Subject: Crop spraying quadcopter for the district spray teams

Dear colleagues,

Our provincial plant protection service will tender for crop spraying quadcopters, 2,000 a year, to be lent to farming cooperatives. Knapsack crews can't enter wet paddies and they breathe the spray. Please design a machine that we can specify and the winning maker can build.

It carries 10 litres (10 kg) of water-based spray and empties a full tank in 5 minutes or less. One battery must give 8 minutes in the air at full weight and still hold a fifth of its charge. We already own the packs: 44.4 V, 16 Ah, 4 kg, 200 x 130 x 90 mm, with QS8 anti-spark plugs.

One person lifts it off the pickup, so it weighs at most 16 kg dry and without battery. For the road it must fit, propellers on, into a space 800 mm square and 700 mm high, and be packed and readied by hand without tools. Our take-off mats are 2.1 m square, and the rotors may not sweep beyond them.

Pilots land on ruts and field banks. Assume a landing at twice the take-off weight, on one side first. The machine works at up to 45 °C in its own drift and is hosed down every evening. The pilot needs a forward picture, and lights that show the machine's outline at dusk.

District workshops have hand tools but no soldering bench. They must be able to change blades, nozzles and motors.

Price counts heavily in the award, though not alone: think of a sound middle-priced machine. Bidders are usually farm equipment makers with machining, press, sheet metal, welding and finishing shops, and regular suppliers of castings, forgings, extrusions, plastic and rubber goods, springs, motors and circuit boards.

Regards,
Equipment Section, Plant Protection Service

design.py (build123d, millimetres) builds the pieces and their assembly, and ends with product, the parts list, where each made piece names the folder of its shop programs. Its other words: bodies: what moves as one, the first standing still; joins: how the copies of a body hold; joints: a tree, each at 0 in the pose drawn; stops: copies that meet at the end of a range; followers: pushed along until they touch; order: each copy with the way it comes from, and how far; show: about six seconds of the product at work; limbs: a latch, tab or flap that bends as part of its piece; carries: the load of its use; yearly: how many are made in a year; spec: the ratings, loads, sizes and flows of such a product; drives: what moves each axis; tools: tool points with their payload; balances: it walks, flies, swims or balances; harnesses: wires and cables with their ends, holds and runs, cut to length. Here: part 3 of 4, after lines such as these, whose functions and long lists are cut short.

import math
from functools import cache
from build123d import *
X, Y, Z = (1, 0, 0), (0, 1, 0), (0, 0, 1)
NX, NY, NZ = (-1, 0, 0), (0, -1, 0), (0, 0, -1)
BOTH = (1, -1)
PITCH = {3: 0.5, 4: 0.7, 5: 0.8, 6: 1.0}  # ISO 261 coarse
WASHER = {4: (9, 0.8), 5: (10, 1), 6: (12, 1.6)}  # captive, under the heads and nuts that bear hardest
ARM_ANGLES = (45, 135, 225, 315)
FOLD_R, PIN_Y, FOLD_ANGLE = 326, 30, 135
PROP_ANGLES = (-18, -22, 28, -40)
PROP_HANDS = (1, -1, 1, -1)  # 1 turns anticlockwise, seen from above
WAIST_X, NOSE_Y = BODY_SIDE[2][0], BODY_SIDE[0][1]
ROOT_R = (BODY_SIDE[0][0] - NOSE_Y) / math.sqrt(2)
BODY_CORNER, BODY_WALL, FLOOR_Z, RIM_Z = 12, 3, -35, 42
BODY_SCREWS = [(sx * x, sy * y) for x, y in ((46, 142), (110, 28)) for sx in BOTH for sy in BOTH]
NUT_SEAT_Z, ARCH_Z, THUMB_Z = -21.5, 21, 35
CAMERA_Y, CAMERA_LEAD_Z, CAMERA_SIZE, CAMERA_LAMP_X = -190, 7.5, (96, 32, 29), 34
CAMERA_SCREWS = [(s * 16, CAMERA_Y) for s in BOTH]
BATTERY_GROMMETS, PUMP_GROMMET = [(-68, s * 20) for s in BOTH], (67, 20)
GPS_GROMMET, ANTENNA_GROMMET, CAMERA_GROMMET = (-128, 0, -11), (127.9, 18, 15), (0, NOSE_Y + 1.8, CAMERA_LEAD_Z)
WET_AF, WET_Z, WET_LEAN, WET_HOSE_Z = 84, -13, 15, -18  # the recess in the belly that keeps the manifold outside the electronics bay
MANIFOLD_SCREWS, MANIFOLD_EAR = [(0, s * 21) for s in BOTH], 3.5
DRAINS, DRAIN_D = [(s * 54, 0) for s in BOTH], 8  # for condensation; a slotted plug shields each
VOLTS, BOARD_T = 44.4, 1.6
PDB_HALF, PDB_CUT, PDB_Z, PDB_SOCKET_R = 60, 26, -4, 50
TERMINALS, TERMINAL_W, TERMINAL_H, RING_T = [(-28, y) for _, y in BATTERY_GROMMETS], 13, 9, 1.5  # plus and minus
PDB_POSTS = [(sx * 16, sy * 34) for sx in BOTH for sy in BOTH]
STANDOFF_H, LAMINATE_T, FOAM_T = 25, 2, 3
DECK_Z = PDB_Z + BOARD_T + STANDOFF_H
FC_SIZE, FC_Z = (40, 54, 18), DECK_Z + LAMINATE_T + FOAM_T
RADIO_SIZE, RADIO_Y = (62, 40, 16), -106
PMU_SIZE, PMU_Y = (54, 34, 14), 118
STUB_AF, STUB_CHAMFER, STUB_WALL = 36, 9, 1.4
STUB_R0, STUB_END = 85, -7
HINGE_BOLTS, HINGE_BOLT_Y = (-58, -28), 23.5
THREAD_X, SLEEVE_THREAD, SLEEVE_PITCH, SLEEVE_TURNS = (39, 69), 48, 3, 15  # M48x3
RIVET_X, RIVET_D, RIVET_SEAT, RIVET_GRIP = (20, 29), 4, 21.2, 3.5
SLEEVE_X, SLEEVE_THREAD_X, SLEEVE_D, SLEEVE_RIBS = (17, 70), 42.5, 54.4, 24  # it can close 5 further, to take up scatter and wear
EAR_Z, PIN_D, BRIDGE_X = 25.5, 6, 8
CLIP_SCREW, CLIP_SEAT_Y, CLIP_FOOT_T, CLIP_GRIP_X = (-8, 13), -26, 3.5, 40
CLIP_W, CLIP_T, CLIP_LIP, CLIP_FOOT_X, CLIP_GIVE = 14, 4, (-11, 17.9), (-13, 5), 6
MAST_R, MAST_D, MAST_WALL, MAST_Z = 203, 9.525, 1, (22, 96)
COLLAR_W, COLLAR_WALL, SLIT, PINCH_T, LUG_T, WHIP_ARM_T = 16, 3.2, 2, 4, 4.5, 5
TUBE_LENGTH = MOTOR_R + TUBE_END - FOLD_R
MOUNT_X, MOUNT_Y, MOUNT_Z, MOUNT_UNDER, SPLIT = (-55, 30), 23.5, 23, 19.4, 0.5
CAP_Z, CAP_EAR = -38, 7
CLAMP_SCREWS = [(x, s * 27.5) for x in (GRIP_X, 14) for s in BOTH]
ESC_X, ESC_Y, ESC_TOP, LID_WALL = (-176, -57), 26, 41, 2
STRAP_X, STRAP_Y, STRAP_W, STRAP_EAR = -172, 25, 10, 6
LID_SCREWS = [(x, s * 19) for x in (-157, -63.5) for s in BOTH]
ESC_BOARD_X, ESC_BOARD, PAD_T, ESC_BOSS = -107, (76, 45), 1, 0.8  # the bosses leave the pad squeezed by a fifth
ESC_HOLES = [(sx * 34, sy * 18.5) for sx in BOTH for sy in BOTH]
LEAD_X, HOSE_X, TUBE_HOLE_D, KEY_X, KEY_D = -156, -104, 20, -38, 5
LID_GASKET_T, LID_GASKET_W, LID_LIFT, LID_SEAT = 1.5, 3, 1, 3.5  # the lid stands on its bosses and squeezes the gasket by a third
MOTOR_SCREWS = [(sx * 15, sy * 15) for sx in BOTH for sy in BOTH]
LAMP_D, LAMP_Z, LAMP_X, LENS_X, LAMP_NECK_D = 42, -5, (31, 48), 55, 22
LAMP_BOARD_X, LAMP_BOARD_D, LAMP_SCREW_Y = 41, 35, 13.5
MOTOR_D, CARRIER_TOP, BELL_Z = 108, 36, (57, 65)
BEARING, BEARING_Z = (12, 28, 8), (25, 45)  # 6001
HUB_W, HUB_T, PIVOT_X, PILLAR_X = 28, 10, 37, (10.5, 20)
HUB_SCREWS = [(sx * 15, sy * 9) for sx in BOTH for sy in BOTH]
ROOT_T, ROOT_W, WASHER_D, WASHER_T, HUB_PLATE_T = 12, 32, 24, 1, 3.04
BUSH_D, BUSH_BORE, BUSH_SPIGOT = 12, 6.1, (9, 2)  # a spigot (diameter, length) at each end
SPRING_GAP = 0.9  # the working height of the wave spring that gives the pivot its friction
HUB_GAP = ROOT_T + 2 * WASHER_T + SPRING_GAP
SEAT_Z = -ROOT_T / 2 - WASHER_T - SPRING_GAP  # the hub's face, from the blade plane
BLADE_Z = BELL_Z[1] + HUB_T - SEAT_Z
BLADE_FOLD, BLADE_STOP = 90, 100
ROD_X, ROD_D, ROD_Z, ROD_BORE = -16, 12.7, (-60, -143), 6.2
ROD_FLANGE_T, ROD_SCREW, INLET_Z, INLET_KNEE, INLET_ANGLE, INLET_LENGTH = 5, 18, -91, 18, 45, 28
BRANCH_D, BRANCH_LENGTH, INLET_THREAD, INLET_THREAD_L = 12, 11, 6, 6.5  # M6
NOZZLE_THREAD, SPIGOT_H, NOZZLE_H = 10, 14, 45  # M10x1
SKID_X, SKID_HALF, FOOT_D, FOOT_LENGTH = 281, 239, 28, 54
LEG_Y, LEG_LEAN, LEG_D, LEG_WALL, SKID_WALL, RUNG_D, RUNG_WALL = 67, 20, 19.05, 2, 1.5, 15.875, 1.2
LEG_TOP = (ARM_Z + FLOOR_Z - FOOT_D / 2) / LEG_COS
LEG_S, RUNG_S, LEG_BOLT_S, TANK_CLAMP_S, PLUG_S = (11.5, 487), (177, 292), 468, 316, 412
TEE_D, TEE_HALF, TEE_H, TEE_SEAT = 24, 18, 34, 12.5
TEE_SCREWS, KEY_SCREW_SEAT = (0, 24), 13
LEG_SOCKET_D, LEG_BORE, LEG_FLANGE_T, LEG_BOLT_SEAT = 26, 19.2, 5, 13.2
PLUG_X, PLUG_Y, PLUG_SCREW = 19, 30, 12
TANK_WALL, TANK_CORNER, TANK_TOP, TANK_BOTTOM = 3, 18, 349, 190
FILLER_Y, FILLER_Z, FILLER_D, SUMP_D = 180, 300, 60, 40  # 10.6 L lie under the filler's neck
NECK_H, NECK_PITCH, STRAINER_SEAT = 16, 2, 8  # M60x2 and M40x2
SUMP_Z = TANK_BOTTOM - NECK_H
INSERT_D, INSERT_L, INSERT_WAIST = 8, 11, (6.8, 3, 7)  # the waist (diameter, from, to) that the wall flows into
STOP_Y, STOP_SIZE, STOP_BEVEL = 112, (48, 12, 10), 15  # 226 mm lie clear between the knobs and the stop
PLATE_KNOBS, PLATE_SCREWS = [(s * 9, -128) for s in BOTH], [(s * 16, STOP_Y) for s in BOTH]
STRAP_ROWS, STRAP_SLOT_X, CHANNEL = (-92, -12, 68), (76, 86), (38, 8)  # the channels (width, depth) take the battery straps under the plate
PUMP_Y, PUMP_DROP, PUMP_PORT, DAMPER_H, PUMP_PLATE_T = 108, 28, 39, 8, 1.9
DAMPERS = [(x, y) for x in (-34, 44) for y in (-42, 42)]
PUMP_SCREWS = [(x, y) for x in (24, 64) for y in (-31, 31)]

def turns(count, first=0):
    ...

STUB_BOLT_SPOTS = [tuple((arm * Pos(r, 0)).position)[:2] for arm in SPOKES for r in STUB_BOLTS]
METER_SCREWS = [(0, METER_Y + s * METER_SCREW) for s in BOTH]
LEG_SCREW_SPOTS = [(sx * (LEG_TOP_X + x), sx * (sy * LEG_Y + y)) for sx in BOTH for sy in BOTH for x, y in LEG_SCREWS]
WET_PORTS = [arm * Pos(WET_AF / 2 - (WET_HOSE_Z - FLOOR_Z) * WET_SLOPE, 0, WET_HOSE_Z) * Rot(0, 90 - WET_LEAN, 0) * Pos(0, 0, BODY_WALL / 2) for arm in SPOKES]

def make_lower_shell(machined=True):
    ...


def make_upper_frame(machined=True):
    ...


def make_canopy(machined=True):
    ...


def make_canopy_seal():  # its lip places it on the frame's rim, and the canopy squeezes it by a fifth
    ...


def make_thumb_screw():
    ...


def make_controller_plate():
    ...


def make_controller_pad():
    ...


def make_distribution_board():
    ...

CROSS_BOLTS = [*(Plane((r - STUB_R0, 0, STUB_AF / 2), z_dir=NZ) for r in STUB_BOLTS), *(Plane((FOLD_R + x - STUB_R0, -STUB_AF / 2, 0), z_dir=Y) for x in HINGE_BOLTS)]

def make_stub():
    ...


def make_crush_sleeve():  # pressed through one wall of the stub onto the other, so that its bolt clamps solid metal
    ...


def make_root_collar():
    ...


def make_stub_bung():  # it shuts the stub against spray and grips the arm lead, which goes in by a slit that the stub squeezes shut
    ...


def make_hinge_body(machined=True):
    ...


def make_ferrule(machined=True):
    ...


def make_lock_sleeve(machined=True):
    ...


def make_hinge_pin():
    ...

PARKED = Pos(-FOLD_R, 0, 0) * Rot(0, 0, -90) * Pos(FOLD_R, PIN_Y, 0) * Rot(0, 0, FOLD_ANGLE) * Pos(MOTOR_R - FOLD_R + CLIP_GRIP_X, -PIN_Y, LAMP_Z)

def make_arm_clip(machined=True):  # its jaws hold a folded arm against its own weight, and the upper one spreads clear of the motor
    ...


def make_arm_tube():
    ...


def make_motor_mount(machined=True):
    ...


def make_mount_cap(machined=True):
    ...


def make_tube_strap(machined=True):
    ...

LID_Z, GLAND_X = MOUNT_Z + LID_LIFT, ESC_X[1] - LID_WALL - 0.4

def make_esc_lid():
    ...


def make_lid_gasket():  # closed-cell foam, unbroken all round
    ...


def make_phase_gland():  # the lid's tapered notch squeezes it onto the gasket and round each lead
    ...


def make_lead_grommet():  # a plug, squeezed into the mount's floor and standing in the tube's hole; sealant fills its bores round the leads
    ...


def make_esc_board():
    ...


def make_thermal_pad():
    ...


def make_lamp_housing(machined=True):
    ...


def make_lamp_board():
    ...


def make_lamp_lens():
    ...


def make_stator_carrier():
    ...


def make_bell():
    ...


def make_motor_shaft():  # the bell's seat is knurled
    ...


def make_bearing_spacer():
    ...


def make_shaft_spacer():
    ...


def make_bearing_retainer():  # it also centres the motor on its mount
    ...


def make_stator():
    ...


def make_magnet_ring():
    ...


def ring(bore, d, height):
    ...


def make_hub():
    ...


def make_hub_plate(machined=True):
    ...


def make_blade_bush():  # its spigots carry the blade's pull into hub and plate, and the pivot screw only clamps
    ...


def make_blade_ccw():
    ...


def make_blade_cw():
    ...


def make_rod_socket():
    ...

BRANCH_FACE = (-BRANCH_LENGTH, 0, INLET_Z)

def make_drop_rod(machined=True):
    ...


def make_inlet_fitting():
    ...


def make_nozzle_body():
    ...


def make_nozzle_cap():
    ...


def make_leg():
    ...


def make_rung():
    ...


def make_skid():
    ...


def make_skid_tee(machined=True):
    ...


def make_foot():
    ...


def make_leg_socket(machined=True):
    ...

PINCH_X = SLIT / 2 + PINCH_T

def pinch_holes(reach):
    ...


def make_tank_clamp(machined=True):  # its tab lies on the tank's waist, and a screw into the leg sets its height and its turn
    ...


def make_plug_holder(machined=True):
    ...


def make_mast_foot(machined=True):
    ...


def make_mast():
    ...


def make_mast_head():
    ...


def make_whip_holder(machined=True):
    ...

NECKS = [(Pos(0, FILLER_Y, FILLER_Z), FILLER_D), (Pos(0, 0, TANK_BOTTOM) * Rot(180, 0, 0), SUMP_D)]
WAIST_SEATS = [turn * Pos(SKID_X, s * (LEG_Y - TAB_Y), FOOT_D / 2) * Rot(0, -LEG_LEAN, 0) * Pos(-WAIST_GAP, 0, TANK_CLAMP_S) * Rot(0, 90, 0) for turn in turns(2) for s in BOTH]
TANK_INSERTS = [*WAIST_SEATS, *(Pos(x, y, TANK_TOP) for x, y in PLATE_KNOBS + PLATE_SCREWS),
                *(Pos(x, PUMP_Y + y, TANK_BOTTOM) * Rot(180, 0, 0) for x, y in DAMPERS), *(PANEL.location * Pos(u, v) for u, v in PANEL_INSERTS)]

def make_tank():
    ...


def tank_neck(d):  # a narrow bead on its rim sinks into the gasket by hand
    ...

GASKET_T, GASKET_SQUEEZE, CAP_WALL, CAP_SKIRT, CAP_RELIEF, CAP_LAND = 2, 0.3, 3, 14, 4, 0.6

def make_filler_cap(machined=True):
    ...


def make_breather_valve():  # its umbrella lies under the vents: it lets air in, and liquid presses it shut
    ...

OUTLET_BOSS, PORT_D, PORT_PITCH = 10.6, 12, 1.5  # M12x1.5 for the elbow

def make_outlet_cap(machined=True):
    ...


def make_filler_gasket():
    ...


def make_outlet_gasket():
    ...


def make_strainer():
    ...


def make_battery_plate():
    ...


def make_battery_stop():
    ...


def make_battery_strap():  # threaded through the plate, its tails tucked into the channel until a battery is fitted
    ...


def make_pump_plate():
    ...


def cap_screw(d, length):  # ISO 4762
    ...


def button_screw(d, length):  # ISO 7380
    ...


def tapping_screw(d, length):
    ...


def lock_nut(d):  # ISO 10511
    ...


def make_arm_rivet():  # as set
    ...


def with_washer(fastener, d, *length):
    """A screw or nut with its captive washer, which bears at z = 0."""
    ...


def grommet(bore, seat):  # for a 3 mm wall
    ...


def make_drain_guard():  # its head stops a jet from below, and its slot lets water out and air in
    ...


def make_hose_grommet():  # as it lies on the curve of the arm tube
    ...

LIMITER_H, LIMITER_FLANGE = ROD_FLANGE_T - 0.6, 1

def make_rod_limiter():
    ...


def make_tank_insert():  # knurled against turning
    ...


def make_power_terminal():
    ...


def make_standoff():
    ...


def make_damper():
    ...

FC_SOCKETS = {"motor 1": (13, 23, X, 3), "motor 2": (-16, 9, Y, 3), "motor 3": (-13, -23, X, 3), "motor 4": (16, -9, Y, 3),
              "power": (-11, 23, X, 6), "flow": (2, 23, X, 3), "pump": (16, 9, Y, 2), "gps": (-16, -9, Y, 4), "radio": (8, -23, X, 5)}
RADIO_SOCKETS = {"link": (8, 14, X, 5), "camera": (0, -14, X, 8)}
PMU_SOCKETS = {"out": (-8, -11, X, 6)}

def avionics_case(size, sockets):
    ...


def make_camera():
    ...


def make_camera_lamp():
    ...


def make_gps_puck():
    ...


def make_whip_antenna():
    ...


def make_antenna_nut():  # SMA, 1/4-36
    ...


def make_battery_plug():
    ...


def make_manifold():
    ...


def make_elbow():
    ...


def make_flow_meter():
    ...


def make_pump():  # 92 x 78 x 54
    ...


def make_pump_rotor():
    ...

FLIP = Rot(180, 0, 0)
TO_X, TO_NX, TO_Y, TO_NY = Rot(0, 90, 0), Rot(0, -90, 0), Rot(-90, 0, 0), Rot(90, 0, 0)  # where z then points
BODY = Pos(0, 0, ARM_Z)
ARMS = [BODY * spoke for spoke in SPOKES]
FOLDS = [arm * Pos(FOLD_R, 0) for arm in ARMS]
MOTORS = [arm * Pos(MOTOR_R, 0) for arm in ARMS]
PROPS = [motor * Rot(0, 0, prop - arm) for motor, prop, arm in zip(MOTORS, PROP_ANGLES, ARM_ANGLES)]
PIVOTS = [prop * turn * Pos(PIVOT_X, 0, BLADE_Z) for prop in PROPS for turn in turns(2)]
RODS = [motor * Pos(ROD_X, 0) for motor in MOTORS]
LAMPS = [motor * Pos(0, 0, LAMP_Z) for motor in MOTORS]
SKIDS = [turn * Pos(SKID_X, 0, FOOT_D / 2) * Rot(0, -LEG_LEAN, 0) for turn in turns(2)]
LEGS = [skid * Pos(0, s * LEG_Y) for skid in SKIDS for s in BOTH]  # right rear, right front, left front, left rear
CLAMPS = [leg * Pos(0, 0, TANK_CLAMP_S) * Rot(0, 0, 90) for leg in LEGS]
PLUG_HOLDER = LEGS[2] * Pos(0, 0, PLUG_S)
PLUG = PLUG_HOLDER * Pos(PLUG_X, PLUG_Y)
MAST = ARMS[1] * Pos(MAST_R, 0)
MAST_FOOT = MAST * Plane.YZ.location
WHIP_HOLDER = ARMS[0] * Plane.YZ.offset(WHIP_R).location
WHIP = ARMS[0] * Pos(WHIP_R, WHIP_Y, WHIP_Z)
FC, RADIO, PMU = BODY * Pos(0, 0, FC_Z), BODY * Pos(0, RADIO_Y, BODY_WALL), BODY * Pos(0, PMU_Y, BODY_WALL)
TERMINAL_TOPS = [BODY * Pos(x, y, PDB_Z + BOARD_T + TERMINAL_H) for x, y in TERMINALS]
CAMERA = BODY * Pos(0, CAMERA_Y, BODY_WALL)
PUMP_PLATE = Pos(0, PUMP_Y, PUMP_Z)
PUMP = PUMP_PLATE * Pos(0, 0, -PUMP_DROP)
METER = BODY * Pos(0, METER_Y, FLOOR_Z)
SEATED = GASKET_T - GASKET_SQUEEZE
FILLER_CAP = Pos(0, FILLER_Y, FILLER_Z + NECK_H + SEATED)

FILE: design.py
ELBOWS = [BODY * Pos(0, 0, FLOOR_Z) * Rot(0, 0, 180), Pos(0, 0, SUMP_Z - SEATED - OUTLET_BOSS) * Rot(0, 0, -90)]
HUB_TOP = BELL_Z[1] + HUB_T + HUB_GAP + HUB_PLATE_T
GROMMETS = {**{name: BODY * Pos(x, y, FLOOR_Z + BODY_WALL / 2) * FLIP for name, (x, y) in zip(("plus", "minus", "pump"), [*BATTERY_GROMMETS, PUMP_GROMMET])},
            "antenna": BODY * Pos(ANTENNA_GROMMET) * TO_X, "gps": BODY * Pos(GPS_GROMMET) * TO_NX, "camera": BODY * Pos(CAMERA_GROMMET) * TO_NY}
PINCHES = [at * Pos(pinch_holes(reach)[0]["at"]) for frames, reach in (([*CLAMPS, PLUG_HOLDER], LEG_D / 2), ([WHIP_HOLDER, MAST_FOOT], STUB_AF / 2)) for at in frames]


def each(frames, *places):
    return [frame * place for frame in frames for place in places]


def spots(points, z, turn=Location()):
    return [Pos(x, y, z) * turn for x, y in points]


if __name__ == "__main__":
    assembly = Compound(children=[
        BODY * make_lower_shell(),  # Lower shell-1
        BODY * make_upper_frame(),  # Upper frame-1
        BODY * make_canopy(),  # Canopy-1
        BODY * make_canopy_seal(),  # Canopy seal-1
        *[at * Pos(WAIST_X - 1, 0, THUMB_Z) * TO_X * ring(4, 5, -6) for at in each([BODY], *turns(2))],  # Canopy insert
        *[at * Pos(WAIST_X + 1.6, 0, THUMB_Z) * TO_X * make_thumb_screw() for at in each([BODY], *turns(2))],  # Canopy screw
        *[BODY * at * tapping_screw(3.5, 13) for at in spots(BODY_SCREWS, BODY_WALL)],  # Body screw
        *[BODY * at * with_washer(cap_screw, 4, 50) for at in spots(STUB_BOLT_SPOTS, ARCH_Z)],  # Stub bolt
        *[BODY * at * with_washer(lock_nut, 4) for at in spots(STUB_BOLT_SPOTS, NUT_SEAT_Z, FLIP)],  # Stub nut
        *[GROMMETS[name] * grommet(7.5, 11) for name in ("plus", "minus")],  # Battery grommet
        *[BODY * at * grommet(5.9, 9) for at in WET_PORTS],  # Manifold grommet
        *[GROMMETS[name] * grommet(4, 7) for name in ("pump", "antenna")],  # Grommet
        *[GROMMETS[name] * grommet(3, 5) for name in ("gps", "camera")],  # Small grommet
        *[BODY * at * make_drain_guard() for at in spots(DRAINS, FLOOR_Z + BODY_WALL / 2, FLIP)],  # Drain guard
        *[BODY * at * ring(3, 4, -5) for at in spots(PDB_POSTS, PDB_Z)],  # Board insert
        BODY * Pos(0, 0, PDB_Z) * make_distribution_board(),  # Distribution board-1
        *[at * make_power_terminal() for at in TERMINAL_TOPS],  # Power terminal
        *[at * Pos(0, 0, RING_T) * with_washer(button_screw, 5, 10) for at in TERMINAL_TOPS],  # Terminal screw
        *[BODY * at * make_standoff() for at in spots(PDB_POSTS, PDB_Z + BOARD_T)],  # Standoff
        BODY * Pos(0, 0, DECK_Z) * make_controller_plate(),  # Controller plate-1
        *[BODY * at * button_screw(3, 8) for at in spots(PDB_POSTS, DECK_Z + LAMINATE_T)],  # Controller screw
        BODY * Pos(0, 0, DECK_Z + LAMINATE_T) * make_controller_pad(),  # Controller pad-1
        FC * avionics_case(FC_SIZE, FC_SOCKETS),  # Flight controller-1
        RADIO * avionics_case(RADIO_SIZE, RADIO_SOCKETS),  # Radio-1
        PMU * avionics_case(PMU_SIZE, PMU_SOCKETS),  # Power module-1
        CAMERA * make_camera(),  # Camera-1
        *[CAMERA * Pos(s * CAMERA_LAMP_X, -CAMERA_SIZE[1] / 2, CAMERA_SIZE[2] / 2) * TO_NY * make_camera_lamp() for s in BOTH],  # Camera lamp
        *[BODY * at * button_screw(3, 8) for at in spots(CAMERA_SCREWS, 0, FLIP)],  # Camera screw
        MAST_FOOT * make_mast_foot(),  # Mast foot-1
        MAST * make_mast(),  # Mast-1
        MAST * Pos(0, 0, MAST_Z[1]) * make_mast_head(),  # Mast head-1
        MAST * Pos(0, 0, MAST_Z[1] + 2.5) * make_gps_puck(),  # GPS puck-1
        WHIP_HOLDER * make_whip_holder(),  # Whip holder-1
        WHIP * make_whip_antenna(),  # Whip antenna-1
        WHIP * Pos(0, 0, -WHIP_ARM_T) * FLIP * make_antenna_nut(),  # Antenna nut-1
        *[arm * Pos(STUB_R0, 0) * make_stub() for arm in ARMS],  # Stub
        *[arm * Pos(STUB_R0, 0) * at.location * make_crush_sleeve() for arm in ARMS for at in CROSS_BOLTS],  # Crush sleeve
        *[arm * Pos(STUB_R0, 0) * make_stub_bung() for arm in ARMS],  # Stub bung
        *[arm * Pos(ROOT_R - 0.3, 0) * make_root_collar() for arm in ARMS],  # Root collar
        *[at * make_hinge_body() for at in FOLDS],  # Hinge body
        *[at * Pos(x, -HINGE_BOLT_Y) * TO_NY * with_washer(cap_screw, 4, 55) for at in FOLDS for x in HINGE_BOLTS],  # Hinge bolt
        *[at * Pos(x, HINGE_BOLT_Y) * TO_Y * with_washer(lock_nut, 4) for at in FOLDS for x in HINGE_BOLTS],  # Hinge nut
        *[at * Pos(0, PIN_Y, EAR_Z) * make_hinge_pin() for at in FOLDS],  # Hinge pin
        *[at * Pos(0, PIN_Y, -EAR_Z) * FLIP * with_washer(lock_nut, 5) for at in FOLDS],  # Pin nut
        *[at * make_arm_clip() for at in FOLDS],  # Arm clip
        *[at * Pos(CLIP_SCREW[0], CLIP_SEAT_Y - CLIP_FOOT_T, s * CLIP_SCREW[1]) * TO_NY * tapping_screw(2.9, 9.5) for at in FOLDS for s in BOTH],  # Clip screw
        *[at * make_ferrule() for at in FOLDS],  # Ferrule
        *[at * make_lock_sleeve() for at in FOLDS],  # Lock sleeve
        *[at * make_arm_tube() for at in FOLDS],  # Arm tube
        *[at * Pos(x, RIVET_SEAT) * TO_Y * make_arm_rivet() for at in FOLDS for x in RIVET_X],  # Arm rivet
        *[at * Pos(LEAD_X, 0) * make_lead_grommet() for at in MOTORS],  # Lead grommet
        *[at * Pos(HOSE_X, 0) * FLIP * make_hose_grommet() for at in MOTORS],  # Hose grommet
        *[at * make_motor_mount() for at in MOTORS],  # Motor mount
        *[at * make_mount_cap() for at in MOTORS],  # Mount cap
        *[at * cap_screw(4, 16) for at in each(MOTORS, *spots(CLAMP_SCREWS, -SPLIT - CAP_EAR, FLIP))],  # Clamp screw
        *[at * Pos(STRAP_X, 0) * make_tube_strap() for at in MOTORS],  # Tube strap
        *[at * Pos(STRAP_X, s * STRAP_Y, -SPLIT - STRAP_EAR) * FLIP * cap_screw(3, 12) for at in MOTORS for s in BOTH],  # Strap screw
        *[at * Pos(ESC_BOARD_X, 0, MOUNT_Z) * make_thermal_pad() for at in MOTORS],  # Thermal pad
        *[at * Pos(ESC_BOARD_X, 0, MOUNT_Z + ESC_BOSS) * make_esc_board() for at in MOTORS],  # ESC board
        *[at * Pos(ESC_BOARD_X + x, y, MOUNT_Z + ESC_BOSS + BOARD_T) * button_screw(3, 6) for at in MOTORS for x, y in ESC_HOLES],  # ESC screw
        *[at * make_esc_lid() for at in MOTORS],  # ESC lid
        *[at * Pos(sum(ESC_X) / 2, 0, MOUNT_Z) * make_lid_gasket() for at in MOTORS],  # Lid gasket
        *[at * button_screw(3, 8) for at in each(MOTORS, *spots(LID_SCREWS, MOUNT_Z + LID_SEAT))],  # Lid screw
        *[at * Pos(GLAND_X, 0) * make_phase_gland() for at in MOTORS],  # Phase gland
        *[at * make_lamp_housing() for at in LAMPS],  # Lamp housing
        *[at * Plane.YZ.offset(LAMP_BOARD_X).location * make_lamp_board() for at in LAMPS],  # Lamp board
        *[at * Pos(LAMP_BOARD_X + BOARD_T, s * LAMP_SCREW_Y) * TO_X * tapping_screw(2.2, 6.5) for at in LAMPS for s in BOTH],  # Lamp screw
        *[at * make_lamp_lens() for at in LAMPS],  # Lamp lens
        *[at * make_stator_carrier() for at in MOTORS],  # Stator carrier
        *[at * cap_screw(4, 10) for at in each(MOTORS, *spots(MOTOR_SCREWS, MOUNT_UNDER, FLIP))],  # Motor screw
        *[at * make_stator() for at in MOTORS],  # Stator
        *[at * Pos(0, 0, z) * ring(17.2, BEARING[1], BEARING[2]) for at in MOTORS for z in BEARING_Z],  # Bearing outer ring
        *[at * Pos(0, 0, z) * ring(BEARING[0], 17.1, BEARING[2]) for at in MOTORS for z in BEARING_Z],  # Bearing inner ring
        *[at * Pos(0, 0, BEARING_Z[0] + BEARING[2]) * make_bearing_spacer() for at in MOTORS],  # Bearing spacer
        *[at * make_bearing_retainer() for at in MOTORS],  # Bearing retainer
        *[at * make_motor_shaft() for at in PROPS],  # Motor shaft
        *[at * Pos(0, 0, BEARING_Z[0] + BEARING[2]) * make_shaft_spacer() for at in PROPS],  # Shaft spacer
        *[at * Pos(0, 0, BEARING_Z[0] - 1.2) * ring(5.3, 15, 1.2) for at in PROPS],  # Shaft washer
        *[at * Pos(0, 0, BEARING_Z[0] - 1.2) * FLIP * button_screw(5, 10) for at in PROPS],  # Shaft screw
        *[at * make_bell() for at in PROPS],  # Bell
        *[at * make_magnet_ring() for at in PROPS],  # Magnet ring
        *[at * Pos(0, 0, BELL_Z[1]) * make_hub() for at in PROPS],  # Hub
        *[at * Pos(0, 0, HUB_TOP - HUB_PLATE_T) * make_hub_plate() for at in PROPS],  # Hub plate
        *[at * button_screw(4, 35) for at in each(PROPS, *spots(HUB_SCREWS, HUB_TOP))],  # Hub screw
        *[at * Pos(0, 0, SEAT_Z) * make_blade_bush() for at in PIVOTS],  # Blade bush
        *[at * Pos(0, 0, SEAT_Z) * ring(BUSH_D + 0.5, WASHER_D, SPRING_GAP) for at in PIVOTS],  # Wave washer
        *[at * Pos(0, 0, z) * ring(BUSH_D + 0.2, WASHER_D, WASHER_T) for at in PIVOTS for z in (SEAT_Z + SPRING_GAP, ROOT_T / 2)],  # Blade washer

        *[at * Pos(0, 0, HUB_TOP - BLADE_Z) * with_washer(button_screw, 6, 30) for at in PIVOTS],  # Pivot screw
        *[at * make_blade_ccw() for k, at in enumerate(PIVOTS) if PROP_HANDS[k // 2] > 0],  # Blade CCW
        *[at * make_blade_cw() for k, at in enumerate(PIVOTS) if PROP_HANDS[k // 2] < 0],  # Blade CW
        *[at * make_rod_socket() for at in RODS],  # Rod socket
        *[at * Pos(s * ROD_SCREW, 0, CAP_Z) * FLIP * make_rod_limiter() for at in RODS for s in BOTH],  # Rod limiter
        *[at * Pos(s * ROD_SCREW, 0, CAP_Z - LIMITER_H - LIMITER_FLANGE) * FLIP * button_screw(4, 12) for at in RODS for s in BOTH],  # Rod screw
        *[at * make_drop_rod() for at in RODS],  # Drop rod
        *[at * make_inlet_fitting() for at in RODS],  # Inlet fitting
        *[at * Pos(0, 0, ROD_Z[1]) * make_nozzle_body() for at in RODS],  # Nozzle body
        *[at * Pos(0, 0, ROD_Z[1] - NOZZLE_H) * make_nozzle_cap() for at in RODS],  # Nozzle cap
        *[at * Pos(0, 0, LEG_TOP) * make_leg_socket() for at in LEGS],  # Leg socket
        *[BODY * at * ring(4, 5, -8) for at in spots(LEG_SCREW_SPOTS, FLOOR_Z, FLIP)],  # Leg insert
        *[BODY * at * cap_screw(4, 12) for at in spots(LEG_SCREW_SPOTS, FLOOR_Z - LEG_FLANGE_T, FLIP)],  # Socket screw
        *[at * make_leg() for at in LEGS],  # Leg
        *[at * Pos(0, -LEG_BOLT_SEAT, LEG_BOLT_S) * TO_NY * button_screw(4, 35) for at in LEGS],  # Leg bolt
        *[at * Pos(0, LEG_BOLT_SEAT, LEG_BOLT_S) * TO_Y * lock_nut(4) for at in LEGS],  # Leg nut
        *[at * Pos(0, 0, s) * Rot(0, 0, 90) * make_rung() for at in SKIDS for s in RUNG_S],  # Rung
        *[at * TO_Y * make_skid() for at in SKIDS],  # Skid
        *[at * make_skid_tee() for at in LEGS],  # Skid tee
        *[at * Pos(-TEE_SEAT, 0, z) * TO_NX * tapping_screw(3.5, 9.5) for at in LEGS for z in TEE_SCREWS],  # Tee screw
        *[at * Pos(0, 0, SKID_HALF) * make_foot() for at in each(SKIDS, TO_Y, TO_NY)],  # Foot
        *[at * turn * make_tank_clamp() for at, turn in zip(CLAMPS, 2 * [Location(), Rot(0, 180, 0)])],  # Tank clamp
        *[at * turn * Pos(KEY_SCREW_SEAT, 0) * TO_X * tapping_screw(3.5, 9.5) for at, turn in zip(CLAMPS, 2 * [Location(), Rot(0, 180, 0)])],  # Key screw
        *[at * TO_NX * button_screw(4, 16) for at in PINCHES],  # Collar screw
        *[at * Pos(2 * PINCH_X, 0) * TO_X * lock_nut(4) for at in PINCHES],  # Collar nut
        PLUG_HOLDER * make_plug_holder(),  # Plug holder-1
        PLUG * make_battery_plug(),  # Battery plug-1
        *[PLUG * Pos(s * PLUG_SCREW, 2.5) * TO_Y * button_screw(3, 6) for s in BOTH],  # Plug screw
        *[PLUG * Pos(s * PLUG_SCREW, 0) * TO_Y * ring(3, 4, -4) for s in BOTH],  # Plug insert
        Location() * make_tank(),  # Tank-1
        *[at * make_tank_insert() for at in TANK_INSERTS],  # Tank insert
        *[at * Pos(0, 0, LUG_T) * button_screw(4, 12) for at in WAIST_SEATS],  # Tank screw
        Pos(0, 0, TANK_TOP) * make_battery_plate(),  # Battery plate-1
        *[at * make_thumb_screw() for at in spots(PLATE_KNOBS, TANK_TOP + LAMINATE_T)],  # Plate knob
        Pos(0, STOP_Y, TANK_TOP + LAMINATE_T) * make_battery_stop(),  # Battery stop-1
        *[at * button_screw(4, 20) for at in spots(PLATE_SCREWS, TANK_TOP + LAMINATE_T + STOP_SIZE[2])],  # Plate screw
        *[Pos(0, y, TANK_TOP) * make_battery_strap() for y in STRAP_ROWS[::2]],  # Battery strap
        NECKS[0][0] * tank_neck(FILLER_D),  # Filler neck-1
        NECKS[1][0] * tank_neck(SUMP_D),  # Outlet neck-1
        FILLER_CAP * make_filler_cap(),  # Filler cap-1
        FILLER_CAP * make_breather_valve(),  # Breather valve-1
        Pos(0, FILLER_Y, FILLER_Z + NECK_H) * make_filler_gasket(),  # Filler gasket-1
        Pos(0, 0, SUMP_Z - SEATED) * FLIP * make_outlet_cap(),  # Outlet cap-1
        Pos(0, 0, SUMP_Z) * FLIP * make_outlet_gasket(),  # Outlet gasket-1
        Pos(0, 0, SUMP_Z) * make_strainer(),  # Strainer-1
        *[at * make_elbow() for at in ELBOWS],  # Elbow
        *[PUMP_PLATE * at * make_damper() for at in spots(DAMPERS, PUMP_PLATE_T + DAMPER_H)],  # Damper
        PUMP_PLATE * make_pump_plate(),  # Pump plate-1
        *[PUMP_PLATE * at * button_screw(4, 6) for at in spots(DAMPERS, 0, FLIP)],  # Damper screw
        PUMP * make_pump(),  # Pump-1
        PUMP * make_pump_rotor(),  # Pump rotor-1
        *[PUMP_PLATE * at * button_screw(4, 10) for at in spots(PUMP_SCREWS, PUMP_PLATE_T)],  # Pump screw
        METER * make_flow_meter(),  # Flow meter-1
        *[BODY * at * tapping_screw(2.9, 9.5) for at in spots(METER_SCREWS, FLOOR_Z - 2.5, FLIP)],  # Meter screw
        BODY * Pos(0, 0, FLOOR_Z) * make_manifold(),  # Manifold-1
        *[BODY * at * tapping_screw(2.9, 9.5) for at in spots(MANIFOLD_SCREWS, WET_Z - MANIFOLD_EAR, FLIP)],  # Manifold screw
    ])


# The product

NYLON, BLACK, ANODISED, PAINTED, RUBBER = "PA6-GF30", "#2c2d33 plastic", "#26272b anodised", "#2c2d33 paint", "black rubber"
ALLOY, CASTING, EPDM = "aluminium 6061-T6", "aluminium A380", "rubber EPDM"


def thread(male, d, pitch, start, end):
    return {"male": male, "d": d, "pitch": pitch, "from": list(start), "to": list(end)}


def made(material, finish, *names, **more):
    return {name: {"folder": name.lower().replace(" ", "_"), "material": material, "finish": finish, **more} for name in names}


def standard(size, *names):
    return {name: {"bought": size, "material": "stainless steel 304", "finish": "stainless steel"} for name in names}


def unit(name, sold_as, grams, finish=BLACK, material="PA6", threads=()):
    return {name: {"bought": sold_as, "grams": grams, "finish": finish, "material": material, **({"threads": list(threads)} if threads else {})}}


def washer_screw(name, head, d, length):
    return unit(name, f"{head} screw M{d}x{length} with captive washer", round((1.3 + 0.08 * length) * (d / 4) ** 2, 1), "stainless steel", "stainless steel 304",
                [thread(True, d, PITCH[d], (0, 0, 0), (0, 0, WASHER[d][1] - length))])


def washer_nut(name, d):
    return unit(name, f"nylon-insert lock nut M{d} with captive washer", 0.3 * d, "stainless steel", "stainless steel 304", [thread(False, d, PITCH[d], (0, 0, WASHER[d][1]), (0, 0, 1.4 * d))])


MOTOR_KIT = "frameless brushless outrunner motor 96x16 36N42P 100 rpm/V 44.4 V 80 A peak"
PUMP_UNIT = "brushless diaphragm pump with motor and driver for 12S to 14S, 36-61 V 35 W 3.8 L/min, with a bypass valve that opens at 4.5 bar"
CAMERA_UNIT = "FPV camera with two LED lamps 12 V 6 W"
NOZZLE_UNIT = "spray nozzle 110-015 with sealing washer, anti-drip valve and bayonet cap"
PIECES = {
    **made(NYLON, BLACK, "Lower shell", "Upper frame", "Hinge body", "Lamp housing", "Skid tee", "Tank clamp", "Plug holder", "Mast foot", "Mast head", "Whip holder"),
    **made(NYLON, BLACK, "Ferrule", threads=[thread(True, SLEEVE_THREAD, SLEEVE_PITCH, (THREAD_X[0], 0, 0), (THREAD_X[1], 0, 0))]),
    **made(NYLON, BLACK, "Lock sleeve", threads=[thread(False, SLEEVE_THREAD, SLEEVE_PITCH, (SLEEVE_THREAD_X, 0, 0), (SLEEVE_X[1], 0, 0))]),
    **made(NYLON, BLACK, "Drop rod", threads=[thread(True, NOZZLE_THREAD, 1, (0, 0, ROD_Z[1] - 2), (0, 0, ROD_Z[1] - SPIGOT_H))]),
    **made(NYLON, "#40424c plastic", "Blade CCW", "Blade CW"),
    **made(NYLON + " V0", BLACK, "ESC lid"),
    **made("ASA", "white plastic", "Canopy"),
    **made("PC", "clear", "Lamp lens"),
    **made("acetal (POM)", BLACK, "Arm clip", "Battery stop"),
    **made("silicone", "grey rubber", "Thermal pad"),
    **made("foam", "grey foam", "Controller pad"), **made("foam", "black foam", "Lid gasket"),
    **made(EPDM, RUBBER, "Canopy seal", "Root collar", "Stub bung", "Phase gland", "Lead grommet", "Rod socket", "Foot", "Filler gasket", "Outlet gasket"),
    **made("phenolic laminate", "#45464f plastic", "Battery plate", "Controller plate"),
    **made(ALLOY, ANODISED, "Stub", "Arm tube", "Mast", "Hub"),
    **made(ALLOY, PAINTED, "Leg", "Rung", "Skid"),
    **made(ALLOY, "aluminium", "Bearing spacer", "Shaft spacer", "Bearing retainer", "Crush sleeve"),
    **made("aluminium 7075-T6", ANODISED, "Hub plate"),
    **made("aluminium 5052-H32", ANODISED, "Pump plate"),
    **made(CASTING, PAINTED, "Motor mount", "Mount cap", "Tube strap", "Stator carrier", "Bell", "Leg socket"),
    **made("stainless steel 303", "stainless steel", "Motor shaft", "Blade bush"),
    **made("FR4", "green", "Distribution board", "ESC board"),
    **made("FR4", "white", "Lamp board"),
    **made("HDPE", "#eceef4 plastic", "Tank"),
    **made("PP", BLACK, "Filler cap", threads=[thread(False, FILLER_D, NECK_PITCH, (0, 0, -CAP_SKIRT), (0, 0, -CAP_RELIEF))]),
    **made("PP", BLACK, "Outlet cap", threads=[thread(False, SUMP_D, NECK_PITCH, (0, 0, -CAP_SKIRT), (0, 0, -CAP_RELIEF)), thread(False, PORT_D, PORT_PITCH, (0, 0, OUTLET_BOSS), (0, 0, CAP_LAND))]),
    # Machine screws without a lock nut are set with medium threadlocker
    # The screws that grip the arm tube are tightened by torque: clamp screws to 1.2 N m, strap screws to 0.6 N m
    **washer_screw("Stub bolt", "socket cap", 4, 50), **washer_screw("Hinge bolt", "socket cap", 4, 55), **standard("ISO4762 M4x12", "Socket screw"),
    **washer_nut("Stub nut", 4), **washer_nut("Hinge nut", 4), **washer_nut("Pin nut", 5),
    **standard("ISO4762 M4x16", "Clamp screw"), **standard("ISO4762 M4x10", "Motor screw"), **standard("ISO4762 M3x12", "Strap screw"),
    **standard("ISO7380 M3x6", "ESC screw", "Plug screw"), **standard("ISO7380 M3x8", "Lid screw", "Controller screw", "Camera screw"), **standard("ISO7380 M4x6", "Damper screw"),
    **standard("ISO7380 M4x10", "Pump screw"), **standard("ISO7380 M4x20", "Plate screw"), **standard("ISO7380 M4x12", "Rod screw", "Tank screw"),
    **standard("ISO7380 M4x35", "Leg bolt", "Hub screw"), **standard("ISO7380 M5x10", "Shaft screw"), **washer_screw("Pivot screw", "socket button head", 6, 30),
    **standard("ISO7380 M4x16", "Collar screw"), **standard("ISO10511 M4", "Leg nut", "Collar nut"),
    **standard("TAPPING 2.2x6.5", "Lamp screw"), **standard("TAPPING 2.9x9.5", "Clip screw", "Meter screw", "Manifold screw"),
    **standard("TAPPING 3.5x9.5", "Tee screw", "Key screw"), **standard("TAPPING 3.5x13", "Body screw"),
    "Canopy insert": {"bought": "INSERT M4x6"}, "Board insert": {"bought": "INSERT M3x5"}, "Plug insert": {"bought": "INSERT M3x4"},
    "Leg insert": {"bought": "INSERT M4x8"}, "Arm rivet": {"bought": f"RIVET {RIVET_D}x{RIVET_GRIP}", "material": "aluminium 5052-H32", "finish": "aluminium"},
    "Bearing outer ring": {"bought": "BEARING 6001"}, "Bearing inner ring": {"bought": "BEARING 6001"},
    **unit("Shaft washer", "wide washer ISO 7093 5.3 x 15 x 1.2", 1.5, "stainless steel", "stainless steel 304"),
    **unit("Blade washer", "acetal thrust washer 12.2 x 24 x 1", 0.5, material="acetal (POM)"),
    **unit("Wave washer", "wave spring washer 12.5 x 24 x 0.25, three waves, 1.4 high when free, 90 N at 0.9", 0.65, "stainless steel", "stainless spring steel 301"),
    **unit("Rod limiter", "flanged compression limiter for M4, 6 x 4.4", 0.9, "stainless steel", "stainless steel 304"),
    **unit("Hinge pin", "shoulder screw ISO 7379 6 x 50 M5", 15, "stainless steel", "stainless steel 304", [thread(True, 5, 0.8, (0, 0, -50), (0, 0, -59.5))]),
    **{name: entry for role in ("Canopy screw", "Plate knob") for name, entry in unit(role, "knurled thumb screw DIN 653 M4x8", 3, ANODISED, ALLOY, [thread(True, 4, 0.7, (0, 0, 0), (0, 0, -8))]).items()},
    **unit("Tank insert", "blind knurled mould-in insert M4, 8 x 11", 2.7, "stainless steel", "stainless steel 304", [thread(False, 4, 0.7, (0, 0, 0), (0, 0, 1.5 - INSERT_L))]),
    **unit("Battery strap", "hook-and-loop strap 25 x 700", 14, "black fabric", "fabric"),
    **unit("Standoff", "male-female hexagon spacer M3 x 25", 2, "aluminium", ALLOY, [thread(True, 3, 0.5, (0, 0, 0), (0, 0, -6)), thread(False, 3, 0.5, (0, 0, STANDOFF_H), (0, 0, STANDOFF_H - 9))]),
    **unit("Damper", "vibration mount 13 x 8, M4 male-female", 4, RUBBER, EPDM, [thread(True, 4, 0.7, (0, 0, 0), (0, 0, 7)), thread(False, 4, 0.7, (0, 0, -DAMPER_H), (0, 0, -2))]),
    **unit("Battery grommet", "rubber grommet 7.5 x 11 x 3", 0.8, RUBBER, EPDM), **unit("Manifold grommet", "rubber grommet 5.9 x 9 x 3", 0.6, RUBBER, EPDM), **unit("Grommet", "rubber grommet 4 x 7 x 3", 0.5, RUBBER, EPDM),
    **unit("Drain guard", "slotted rubber drain plug for an 8 mm hole in a 3 mm wall", 1.3, RUBBER, EPDM),
    **unit("Small grommet", "rubber grommet 3 x 5 x 3", 0.3, RUBBER, EPDM), **unit("Hose grommet", "rubber grommet 16 x 20 x 1", 0.8, RUBBER, EPDM),
    **unit("Stator", MOTOR_KIT, 480, "copper", "electrical steel M270-35A"), **unit("Magnet ring", MOTOR_KIT, 178, PAINTED, "mild steel S235"),
    **unit("Flight controller", "agricultural flight controller with IMU and barometer 5 V 2 W", 55, ANODISED, ALLOY),
    **unit("Radio", "2.4 GHz control and video air unit 15-58 V 4 W, with a 12 V camera output", 70, ANODISED, ALLOY),
    **unit("Power module", "power module 20-60 V in, 5 V 3 A out, with voltage sensing", 40, ANODISED, ALLOY),
    **unit("GPS puck", "GNSS receiver with compass 5 V 0.5 W", 42, "white plastic", "ASA"),
    **unit("Camera", CAMERA_UNIT, 85, threads=[thread(False, 3, 0.5, (x, 0, 0), (x, 0, 7)) for x, _ in CAMERA_SCREWS]), **unit("Camera lamp", CAMERA_UNIT, 2, "chrome", "PC"),
    **unit("Whip antenna", "2.4 GHz bulkhead whip antenna with lead", 12, threads=[thread(True, 6.35, 0.706, (0, 0, 0), (0, 0, -12))]),
    **unit("Antenna nut", "SMA panel nut 1/4-36", 0.5, "brass", "brass C360", [thread(False, 6.35, 0.706, (0, 0, 0), (0, 0, 2.5))]),
    **unit("Battery plug", "QS8 anti-spark panel plug 110 A, 300 A peak", 36, "#b8964a plastic"),
    **unit("Power terminal", "board power terminal M5, 13 x 13, 25 pins, 240 A", 12, "tinned brass", "brass C360", [thread(False, 5, 0.8, (0, 0, 0), (0, 0, -TERMINAL_H))]),
    **washer_screw("Terminal screw", "socket button head", 5, 10),
    **unit("Nozzle body", NOZZLE_UNIT, 26, material="acetal (POM)", threads=[thread(False, NOZZLE_THREAD, 1, (0, 0, 0), (0, 0, -SPIGOT_H - 1.5))]), **unit("Nozzle cap", NOZZLE_UNIT, 8, "#2fb79b plastic", "acetal (POM)"),
    **unit("Inlet fitting", "45 degree swivel push-in elbow M6 with sealing ring, for 6 mm hose", 6, material="stainless steel 316",
           threads=[thread(True, INLET_THREAD, PITCH[INLET_THREAD], BRANCH_FACE, (INLET_THREAD_L - BRANCH_LENGTH, 0, INLET_Z))]),
    **unit("Elbow", "swivel push-in elbow M12x1.5, thread sealed, for 8 mm hose", 9, material="acetal (POM)", threads=[thread(True, 12, 1.5, (0, 0, 0), (0, 0, 10))]),
    **unit("Manifold", "push-in distributor M12x1.5 to four 6 mm hoses, with mounting ears", 23, material="acetal (POM)", threads=[thread(False, 12, 1.5, (0, 0, 0), (0, 0, 11))]),
    **unit("Filler neck", "spin-weld tank neck M60x2", 16, "#eceef4 plastic", "HDPE", [thread(True, FILLER_D, NECK_PITCH, (0, 0, 3), (0, 0, NECK_H))]),
    **unit("Outlet neck", "spin-weld tank neck M40x2", 8, "#eceef4 plastic", "HDPE", [thread(True, SUMP_D, NECK_PITCH, (0, 0, 3), (0, 0, NECK_H))]),
    **unit("Breather valve", "umbrella valve 14 mm, opening at 5 mbar", 0.3, RUBBER, "rubber FKM"),
    **unit("Strainer", "push-in tank strainer 34 mm, 50 mesh", 5, "white plastic", "PP"),
    **unit("Flow meter", "pulse flow meter 0.2-6 L/min 5-24 V for 8 mm hose", 40, material="acetal (POM)"),
    **unit("Pump", PUMP_UNIT, 226, threads=[thread(False, 4, 0.7, (x, y, PUMP_DROP), (x, y, PUMP_DROP - 9)) for x, y in PUMP_SCREWS]), **unit("Pump rotor", PUMP_UNIT, 70, "steel", "steel C45"),
}

FOUR = (1, 2, 3, 4)


def of(name, n, count=1):
    """The copies of a piece on arm or leg n, where each has count of them."""
    return [f"{name}-{(n - 1) * count + k + 1}" for k in range(count)]


def blade(k):
    """The blade on pivot k of 1 to 8."""
    return f"Blade {'CCW' if PROP_HANDS[(k - 1) // 2] > 0 else 'CW'}-{(k - 1) // 4 * 2 + (k - 1) % 2 + 1}"


def point(frame, x=0, y=0, z=0):
    return [round(v, 3) for v in (frame * Pos(x, y, z)).position]


def led(frame, *points):
    return [point(frame, *at) for at in points]


def way(frame, direction):
    return [round(v, 6) for v in ((frame * Pos(direction)).position - frame.position).normalized()]


ON_ARM = {"Ferrule": 1, "Arm tube": 1, "Arm rivet": 2, "Lid gasket": 1, "Lead grommet": 1, "Hose grommet": 1, "Motor mount": 1, "Mount cap": 1, "Clamp screw": 4, "Tube strap": 1, "Strap screw": 2, "Thermal pad": 1, "ESC board": 1, "ESC screw": 4, "ESC lid": 1,
          "Lid screw": 4, "Phase gland": 1, "Lamp housing": 1, "Lamp board": 1, "Lamp screw": 2, "Lamp lens": 1, "Stator carrier": 1, "Motor screw": 4, "Stator": 1, "Bearing outer ring": 2,
          "Bearing spacer": 1, "Bearing retainer": 1, "Rod socket": 1, "Rod limiter": 2, "Rod screw": 2, "Drop rod": 1, "Inlet fitting": 1, "Nozzle body": 1, "Nozzle cap": 1}
ON_ROTOR = {"Bell": 1, "Magnet ring": 1, "Motor shaft": 1, "Bearing inner ring": 2, "Shaft spacer": 1, "Shaft washer": 1, "Shaft screw": 1,
            "Hub": 1, "Hub plate": 1, "Hub screw": 4, "Blade bush": 2, "Wave washer": 2, "Blade washer": 4, "Pivot screw": 2}
BODIES, JOINTS, STOPS, DRIVES = {"frame": ["Lower shell-1"], "pump rotor": ["Pump rotor-1"]}, [], [], []
JOINS = [["Canopy seal-1", "Upper frame-1", "glue"],  # contact adhesive
         ["Controller pad-1", "Controller plate-1", "glue"], ["Flight controller-1", "Controller pad-1", "glue"],
         ["Radio-1", "Upper frame-1", "glue"], ["Power module-1", "Upper frame-1", "glue"],  # adhesive pads
         ["Mast foot-1", "Stub-2", "clamp"], ["Mast-1", "Mast foot-1", "glue"], ["Mast head-1", "Mast-1", "glue"], ["GPS puck-1", "Mast head-1", "glue"],
         ["Whip holder-1", "Stub-1", "clamp"], ["Plug holder-1", "Leg-3", "clamp"], ["Breather valve-1", "Filler cap-1", "snap"],
         *([copy, "Lower shell-1", "snap"] for copy in (*of("Battery grommet", 1, 2), *of("Manifold grommet", 1, 4), *of("Drain guard", 1, 2), "Grommet-1", "Small grommet-1")),
         *([copy, "Distribution board-1", "solder"] for copy in of("Power terminal", 1, 2)), *([copy, "Upper frame-1", "snap"] for copy in ("Grommet-2", "Small grommet-2")),
         *([copy, "Tank-1", "weld"] for copy in ("Filler neck-1", "Outlet neck-1")),  # spun on by their flanges, tight all round
         *([copy, "Battery plate-1", "tie"] for copy in of("Battery strap", 1, 2)),
         *([copy, "Lower shell-1", "press"] for copy in of("Board insert", 1, 4) + of("Leg insert", 1, 16)),  # knurled inserts are melted in, not pressed cold
         *([copy, "Upper frame-1", "press"] for copy in of("Canopy insert", 1, 2)), *([copy, "Plug holder-1", "press"] for copy in of("Plug insert", 1, 2))]  # melted in likewise
UNLOCKED = 360 * SLEEVE_TURNS


def across(n):
    """How far rotor n turns until its blades lie across its arm."""
    return PROP_HANDS[n - 1] * (ARM_ANGLES[n - 1] + 90 - PROP_ANGLES[n - 1]) % 360


def stowed(n):
    """Arm n ready to fold: its blades lie back along it, and its sleeve is undone."""
    return {f"rotor {n}": across(n), f"blade {2 * n - 1}": BLADE_FOLD, f"blade {2 * n}": -BLADE_FOLD, f"lock {n}": UNLOCKED}


for n, fold, motor in zip(FOUR, FOLDS, MOTORS):
    BODIES[f"arm {n}"] = [copy for name, count in ON_ARM.items() for copy in of(name, n, count)]
    BODIES[f"sleeve {n}"] = of("Lock sleeve", n)
    BODIES[f"rotor {n}"] = [copy for name, count in ON_ROTOR.items() for copy in of(name, n, count)]
    JOINTS += [{"name": f"fold {n}", "type": "hinge", "on": "frame", "moves": f"arm {n}", "at": point(fold, 0, PIN_Y), "axis": Z, "range": [0, FOLD_ANGLE], "after": {f"rotor {n % 4 + 1}": across(n % 4 + 1), **stowed(n)},
                "holds_by": [f"Lock sleeve-{n}", f"Hinge body-{n}"]},  # when open; folded, the next arm's clip holds it
               {"name": f"lock {n}", "type": "screw", "on": f"arm {n}", "moves": f"sleeve {n}", "at": point(fold, THREAD_X[1]), "axis": way(fold, X), "pitch": SLEEVE_PITCH, "range": [0, UNLOCKED],
                "comes_out": True},  # it leaves its thread after nine turns, then slides back and stays on the tube
               {"name": f"rotor {n}", "type": "hinge", "on": f"arm {n}", "moves": f"rotor {n}", "at": point(motor, z=BEARING_Z[1]), "axis": [0, 0, PROP_HANDS[n - 1]]}]
    STOPS += [{"joint": f"fold {n}", "at": 0, "between": [f"Ferrule-{n}", f"Hinge body-{n}"]},
              {"joint": f"fold {n}", "at": FOLD_ANGLE, "between": [f"Lamp housing-{n}", f"Arm clip-{n % 4 + 1}"]}]
    DRIVES.append({"joint": f"rotor {n}", "by": [f"Stator-{n}", f"Magnet ring-{n}"], "rated": 3.5, "peak": 7.5, "speed": 3830 * 6})  # 0.095 N m/A at 37 A and 80 A; the ESC board caps the speed
    for k in (2 * n - 1, 2 * n):
        BODIES[f"blade {k}"] = [blade(k)]
        JOINTS.append({"name": f"blade {k}", "type": "hinge", "on": f"rotor {n}", "moves": f"blade {k}", "at": point(PIVOTS[k - 1]), "axis": Z, "range": [-BLADE_STOP, BLADE_STOP], "holds_by": [f"Blade washer-{2 * k}", blade(k)]})
        STOPS += [{"joint": f"blade {k}", "at": s * BLADE_STOP, "between": [blade(k), f"Hub-{n}"]} for s in BOTH]
        JOINS.append([f"Bearing outer ring-{k}", f"Stator carrier-{n}", "press"])
    JOINS += [[f"{a}-{n}", f"{b}-{n}", how] for a, b, how in (
        ("Root collar", "Stub", "press"), ("Stub bung", "Stub", "press"), ("Lead grommet", "Motor mount", "press"), ("Hose grommet", "Arm tube", "snap"),
        ("Ferrule", "Arm tube", "glue"), ("Lamp lens", "Lamp housing", "glue"),
        ("Lid gasket", "Motor mount", "glue"), ("Phase gland", "Lid gasket", "glue"), ("Stator", "Stator carrier", "glue"), ("Magnet ring", "Bell", "glue"), ("Motor shaft", "Bell", "press"),
        ("Drop rod", "Rod socket", "glue"), ("Tank clamp", "Leg", "clamp"))]
    JOINS += [[copy, f"Stub-{n}", "press"] for copy in of("Crush sleeve", n, 4)]
    JOINS += [[f"Foot-{n}", f"Skid-{(n + 1) // 2}", "press"], *([f"Rung-{n}", leg, "weld"] for leg in of("Leg", (n + 1) // 2, 2))]  # TIG fillets
JAWS, JAW_FOLLOWERS = [], []  # the lamp spreads a clip's jaws on its way in, and they spring shut behind it
for n, fold in zip(FOUR, FOLDS):
    for s, name in zip(BOTH, (f"upper jaw {n}", f"lower jaw {n}")):
        low, high = sorted(LAMP_Z + s * z for z in (CLIP_T, LAMP_D))
        JAWS.append({"name": name, "of": f"Arm clip-{n}", "box": [[CLIP_FOOT_X[0], -2 * LAMP_D, low], [LAMP_D, CLIP_SEAT_Y - CLIP_FOOT_T - 1, high]],
                     "at": point(fold * PARKED, 0, (LAMP_D + CLIP_T) / 2, s * CLIP_T), "axis": way(fold * PARKED, (-s, 0, 0)), "range": [0, CLIP_GIVE]})
        JAW_FOLLOWERS.append({"joint": name, "between": [name, f"Lamp housing-{(n - 2) % 4 + 1}"], "toward": -1})
JOINTS.append({"name": "pump", "type": "hinge", "on": "frame", "moves": "pump rotor", "at": point(PUMP, 30), "axis": X})
DRIVES.append({"joint": "pump", "by": ["Pump-1", "Pump rotor-1"], "rated": 0.08, "peak": 0.16, "speed": 3500 * 6})


def put(copies, side=None, travel=40, frame=Location(), **more):
    """A step of the assembly: the copies come from that side of the frame."""
    return {"put": [copies] if isinstance(copies, str) else copies, **({"from": way(frame, side), "travel": travel} if side else {}), **more}


def built(name, steps, *placing):
    return [{"group": name, "steps": steps}, put("@" + name, *placing)]


def motor_steps(n):
    lower, upper = ([f"Bearing outer ring-{k}", f"Bearing inner ring-{k}"] for k in (2 * n - 1, 2 * n))
    return [put(f"Stator carrier-{n}"), put(upper, NZ), put([f"Bearing spacer-{n}", f"Shaft spacer-{n}"], NZ), put(lower, NZ), put(f"Stator-{n}", Z),
            *built(f"bell {n}", [put(f"Bell-{n}"), put(f"Motor shaft-{n}", Z, 50), put(f"Magnet ring-{n}", NZ)], Z, 50),
            put(f"Shaft washer-{n}", NZ), put(f"Shaft screw-{n}", NZ)]


def stub_steps(n):
    at, sleeves = ARMS[n - 1], of("Crush sleeve", n, 4)
    return built(f"stub {n}", [put(f"Stub-{n}"), put(sleeves[:2], Z), put(sleeves[2:], NY, 40, at)], Z)


def arm_steps(n):
    at = MOTORS[n - 1]
    lamp = [put(f"Lamp housing-{n}"), put(f"Lamp board-{n}", X, 20, at), put(of("Lamp screw", n, 2), X, 20, at), put(f"Lamp lens-{n}", X, 20, at)]
    power = [put(f"Motor mount-{n}"), put(f"Bearing retainer-{n}", Z), *built(f"motor {n}", motor_steps(n), Z), put(of("Motor screw", n, 4), NZ),
             put(f"Lead grommet-{n}", NZ), put(f"Lid gasket-{n}", Z), put(f"Phase gland-{n}", Z), put(f"Thermal pad-{n}", Z), put(f"ESC board-{n}", Z), put(of("ESC screw", n, 4), Z)]
    return [put(f"Hinge body-{n}", X, 80, at), put(of("Hinge bolt", n, 2), NY, 60, at), put(of("Hinge nut", n, 2), Y, 20, at),
            put(f"Arm clip-{n}", NY, 30, at), put(of("Clip screw", n, 2), NY, 20, at),
            *built(f"tube {n}", [put(f"Arm tube-{n}"), put(f"Ferrule-{n}", NX, 80, at), put(of("Arm rivet", n, 2), Y, 15, at)], Y, 70, at), put(f"Hinge pin-{n}", Z, 70), put(f"Pin nut-{n}", NZ, 20),
            put(f"Lock sleeve-{n}", X, TUBE_LENGTH, at), put(f"Hose grommet-{n}", NZ, 15),
            *built(f"power unit {n}", power, Z), put(f"Stub bung-{n}", NX, 10, at), put(f"Tube strap-{n}", NZ), put(of("Strap screw", n, 2), NZ),
            *built(f"lamp {n}", lamp, NZ), put(f"Mount cap-{n}", NZ), put(of("Clamp screw", n, 4), NZ)]


def nozzle_steps(n):
    rod = [put(f"Drop rod-{n}"), put(f"Inlet fitting-{n}", NX, 20, RODS[n - 1]), put([f"Nozzle body-{n}", f"Nozzle cap-{n}"], NZ)]
    return [put(f"Rod socket-{n}", NZ), put(of("Rod limiter", n, 2), NZ), put(of("Rod screw", n, 2), NZ), *built(f"nozzle {n}", rod, NZ)]


def propeller_steps(n):
    washers = of("Blade washer", n, 4)
    return [put(f"Hub-{n}", Z), put(of("Blade bush", n, 2), Z), put(of("Wave washer", n, 2), Z), put(washers[::2], Z), put([blade(2 * n - 1), blade(2 * n)], Z), put(washers[1::2], Z),
            put(f"Hub plate-{n}", Z), put(of("Hub screw", n, 4), Z), put(of("Pivot screw", n, 2), Z)]


def gear_steps(side):
    at, legs = SKIDS[side - 1], (2 * side - 1, 2 * side)
    ladder = [put(f"Leg-{legs[0]}"), put(of("Rung", side, 2), NY, 30, at), put(f"Leg-{legs[1]}", NY, 30, at)]
    gear = [put(f"Skid-{side}"), *(put(f"Skid tee-{n}", end, 220, at) for n, end in zip(legs, (Y, NY))), *built(f"ladder {side}", ladder, Z, 40, at),
            put(of("Tee screw", side, 4), NX, 20, at), *(put(f"Foot-{n}", end, 60, at) for n, end in zip(legs, (Y, NY))),
            put(of("Tank clamp", side, 2), Z, 200, at), *(put(f"Key screw-{n}", end, 20, at) for n, end in zip(legs, (Y, NY))), put(of("Collar screw", side, 2), NY, 25, at), put(of("Collar nut", side, 2), Y, 10, at)]
    if side == 2:
        gear += [put("Plug holder-1", Z, 120, at), put("Collar screw-5", NX, 25, at), put("Collar nut-5", X, 10, at),
                 put(of("Plug insert", 1, 2), Y, 10, at), put("Battery plug-1", Y, 30, at), put(of("Plug screw", 1, 2), Y, 25, at)]
    return [*built(f"gear {side}", gear, NZ, 50, at), put(of("Leg bolt", side, 2), NY, 40, at), put(of("Leg nut", side, 2), Y, 15, at)]


TANK_STEPS = [put(["Tank-1", *of("Tank insert", 1, len(TANK_INSERTS))]), put("Filler neck-1", Z), put("Outlet neck-1", NZ),  # the tank leaves its mould with the inserts shut in its wall
              *built("battery plate", [put("Battery plate-1"), put(of("Battery strap", 1, 2), in_place="threaded")], Z), put("Battery stop-1", Z),
              put(of("Plate screw", 1, 2) + of("Plate knob", 1, 2), Z), put("Filler gasket-1", Z), *built("filler cap", [put("Filler cap-1"), put("Breather valve-1", NZ)], Z),
              put("Strainer-1", NZ), put("Outlet gasket-1", NZ), put("Outlet cap-1", NZ), put("Elbow-2", NZ), put(of("Damper", 1, 4), NZ),
              *built("pump", [put("Pump plate-1"), put(["Pump-1", "Pump rotor-1"], NZ), put(of("Pump screw", 1, 4), Z)], NZ), put(of("Damper screw", 1, 4), NZ)]
ORDER = [put("Lower shell-1"), put(of("Board insert", 1, 4), Z), put(of("Leg insert", 1, 16), NZ, 15), put([*of("Battery grommet", 1, 2), *of("Drain guard", 1, 2), "Grommet-1"], NZ, 15), put("Small grommet-1", NX, 15),
         *(put(f"Manifold grommet-{n}", path=[[12 * v for v in way(at, Z)], [0, 0, 40]]) for n, at in zip(FOUR, WET_PORTS)),
         put(of("Leg socket", 1, 4), NZ), put(of("Socket screw", 1, 16), NZ, 60), put("Manifold-1", NZ), put(of("Manifold screw", 1, 2), NZ), put("Elbow-1", NZ),
         put("Flow meter-1", NZ), put(of("Meter screw", 1, 2), NZ),
         *gear_steps(1), *gear_steps(2), *(step for n in FOUR for step in stub_steps(n)),
         *built("upper frame", [put("Upper frame-1"), put("Canopy insert-1", X, 15), put("Canopy insert-2", NX, 15), put("Grommet-2", X, 15), put("Small grommet-2", NY, 15)], Z),
         put(of("Body screw", 1, 8), Z, 60), put(of("Stub bolt", 1, 8), Z, 70), put(of("Stub nut", 1, 8), NZ, 20),
         *(put(f"Root collar-{n}", X, 180, ARMS[n - 1]) for n in FOUR),
         put("Whip holder-1", X, 130, ARMS[0]), put("Collar screw-6", NY, 25, ARMS[0]), put("Collar nut-6", Y, 10, ARMS[0]), put("Whip antenna-1", Z), put("Antenna nut-1", NZ, 15),
         put("Mast foot-1", X, 130, ARMS[1]), put("Collar screw-7", NY, 25, ARMS[1]), put("Collar nut-7", Y, 10, ARMS[1]), put("Mast-1", Z), put("Mast head-1", Z), put("GPS puck-1", Z),
         *(step for n in FOUR for step in arm_steps(n) + nozzle_steps(n)),
         *built("distribution board", [put("Distribution board-1"), put(of("Power terminal", 1, 2), Z)], Z, 60), put(of("Terminal screw", 1, 2), Z, 50),
         put(of("Standoff", 1, 4), Z), put("Controller plate-1", Z), put(of("Controller screw", 1, 4), Z), put("Controller pad-1", Z),
         put(["Flight controller-1", "Radio-1", "Power module-1"], Z, 50), put(["Camera-1", *of("Camera lamp", 1, 2)], Z), put(of("Camera screw", 1, 2), NZ),
         put(of("ESC lid", 1, 4), Z), put(of("Lid screw", 1, 16), Z),
         *built("tank", TANK_STEPS, NZ, 150), *(put(of("Tank screw", side, 2), X, 30, at) for side, at in enumerate(SKIDS, 1)),
         put("Canopy seal-1", Z), put("Canopy-1", Z, 60), put("Canopy screw-1", X, 15), put("Canopy screw-2", NX, 15),
         *(step for n in FOUR for step in propeller_steps(n))]

# Supply rails and what they feed
#   44.4 V from the 12S flight battery, 71 A hovering full, 37 A with the tank empty and 280 A at most: battery lead to the distribution board.
#   The battery has its own protection and is not fitted. No fuse lies in the motors' supply, as a blown one would drop the aircraft.
#   Pulling the battery plug is the hard stop.
#     Each arm: 17.5 A hovering full, by the arm lead to the ESC board, whose bridge drives the motor with 26 A by the phase leads.
#     Each ESC board holds its phases to 80 A and its supply to 70 A by its shunt, caps its rotor's speed at 3,830 rpm, and throttles back when its thermistor reads 110 C.
#     Pump, with its own driver: 0.8 A behind a 3 A fuse, by the pump line. Power module: 2 A fuse. Radio: 1 A fuse.
#   12 V, 0.3 A, from each ESC board: its gate drivers, and the lamp by the lamp lead. 12 V, 0.5 A, from the radio: the camera.
#   5 V, 3 A, from the power module: the flight controller, and from it the GPS puck and the flow meter.
#   The flight controller sends a throttle pulse to each ESC board and to the pump; the radio's disarm command ends them all.
#   The motors have neither brake nor encoder: each ESC board reads its rotor's place from the back EMF.

def end(copy, by, frame, at, out, row=None, **more):
    return {"on": copy, "by": by, "at": point(frame, *at), "out": way(frame, out), **({"row": way(frame, row)} if row else {}), **more}


def pads(board, ref, frame=None, out=None):
    return {"board": board, "ref": ref, **({"out": way(frame, out)} if out else {})}


def socket(name, **more):
    """The plug in one of the avionics' sockets."""
    for copy, frame, size, sockets in (("Flight controller-1", FC, FC_SIZE, FC_SOCKETS), ("Radio-1", RADIO, RADIO_SIZE, RADIO_SOCKETS), ("Power module-1", PMU, PMU_SIZE, PMU_SOCKETS)):
        if name in sockets:
            x, y, row, pins = sockets[name]
            return end(copy, f"JST GH {pins}", frame, (x, y, size[2]), Z, row, **more)


def tie(copy, frame, at, along):
    return {"tie": copy, "at": point(frame, *at), "along": way(frame, along)}


def gripped(copy, frame, at=(0, 0, 0), along=Z):
    return {"by": copy, "at": point(frame, *at), "along": way(frame, along)}


def wires(a, b, size, *nets):
    """nets: (name, pin at a, pin at b, colour, amps)."""
    return [[net, f"{a}.{pin_a}", f"{b}.{pin_b}", f"{size} {colour}", amps] for net, pin_a, pin_b, colour, amps in nets]


def pin_for_pin(nets, amps):
    return [(net, k, k, colour, amps) for k, (net, colour) in enumerate(nets, 1)]
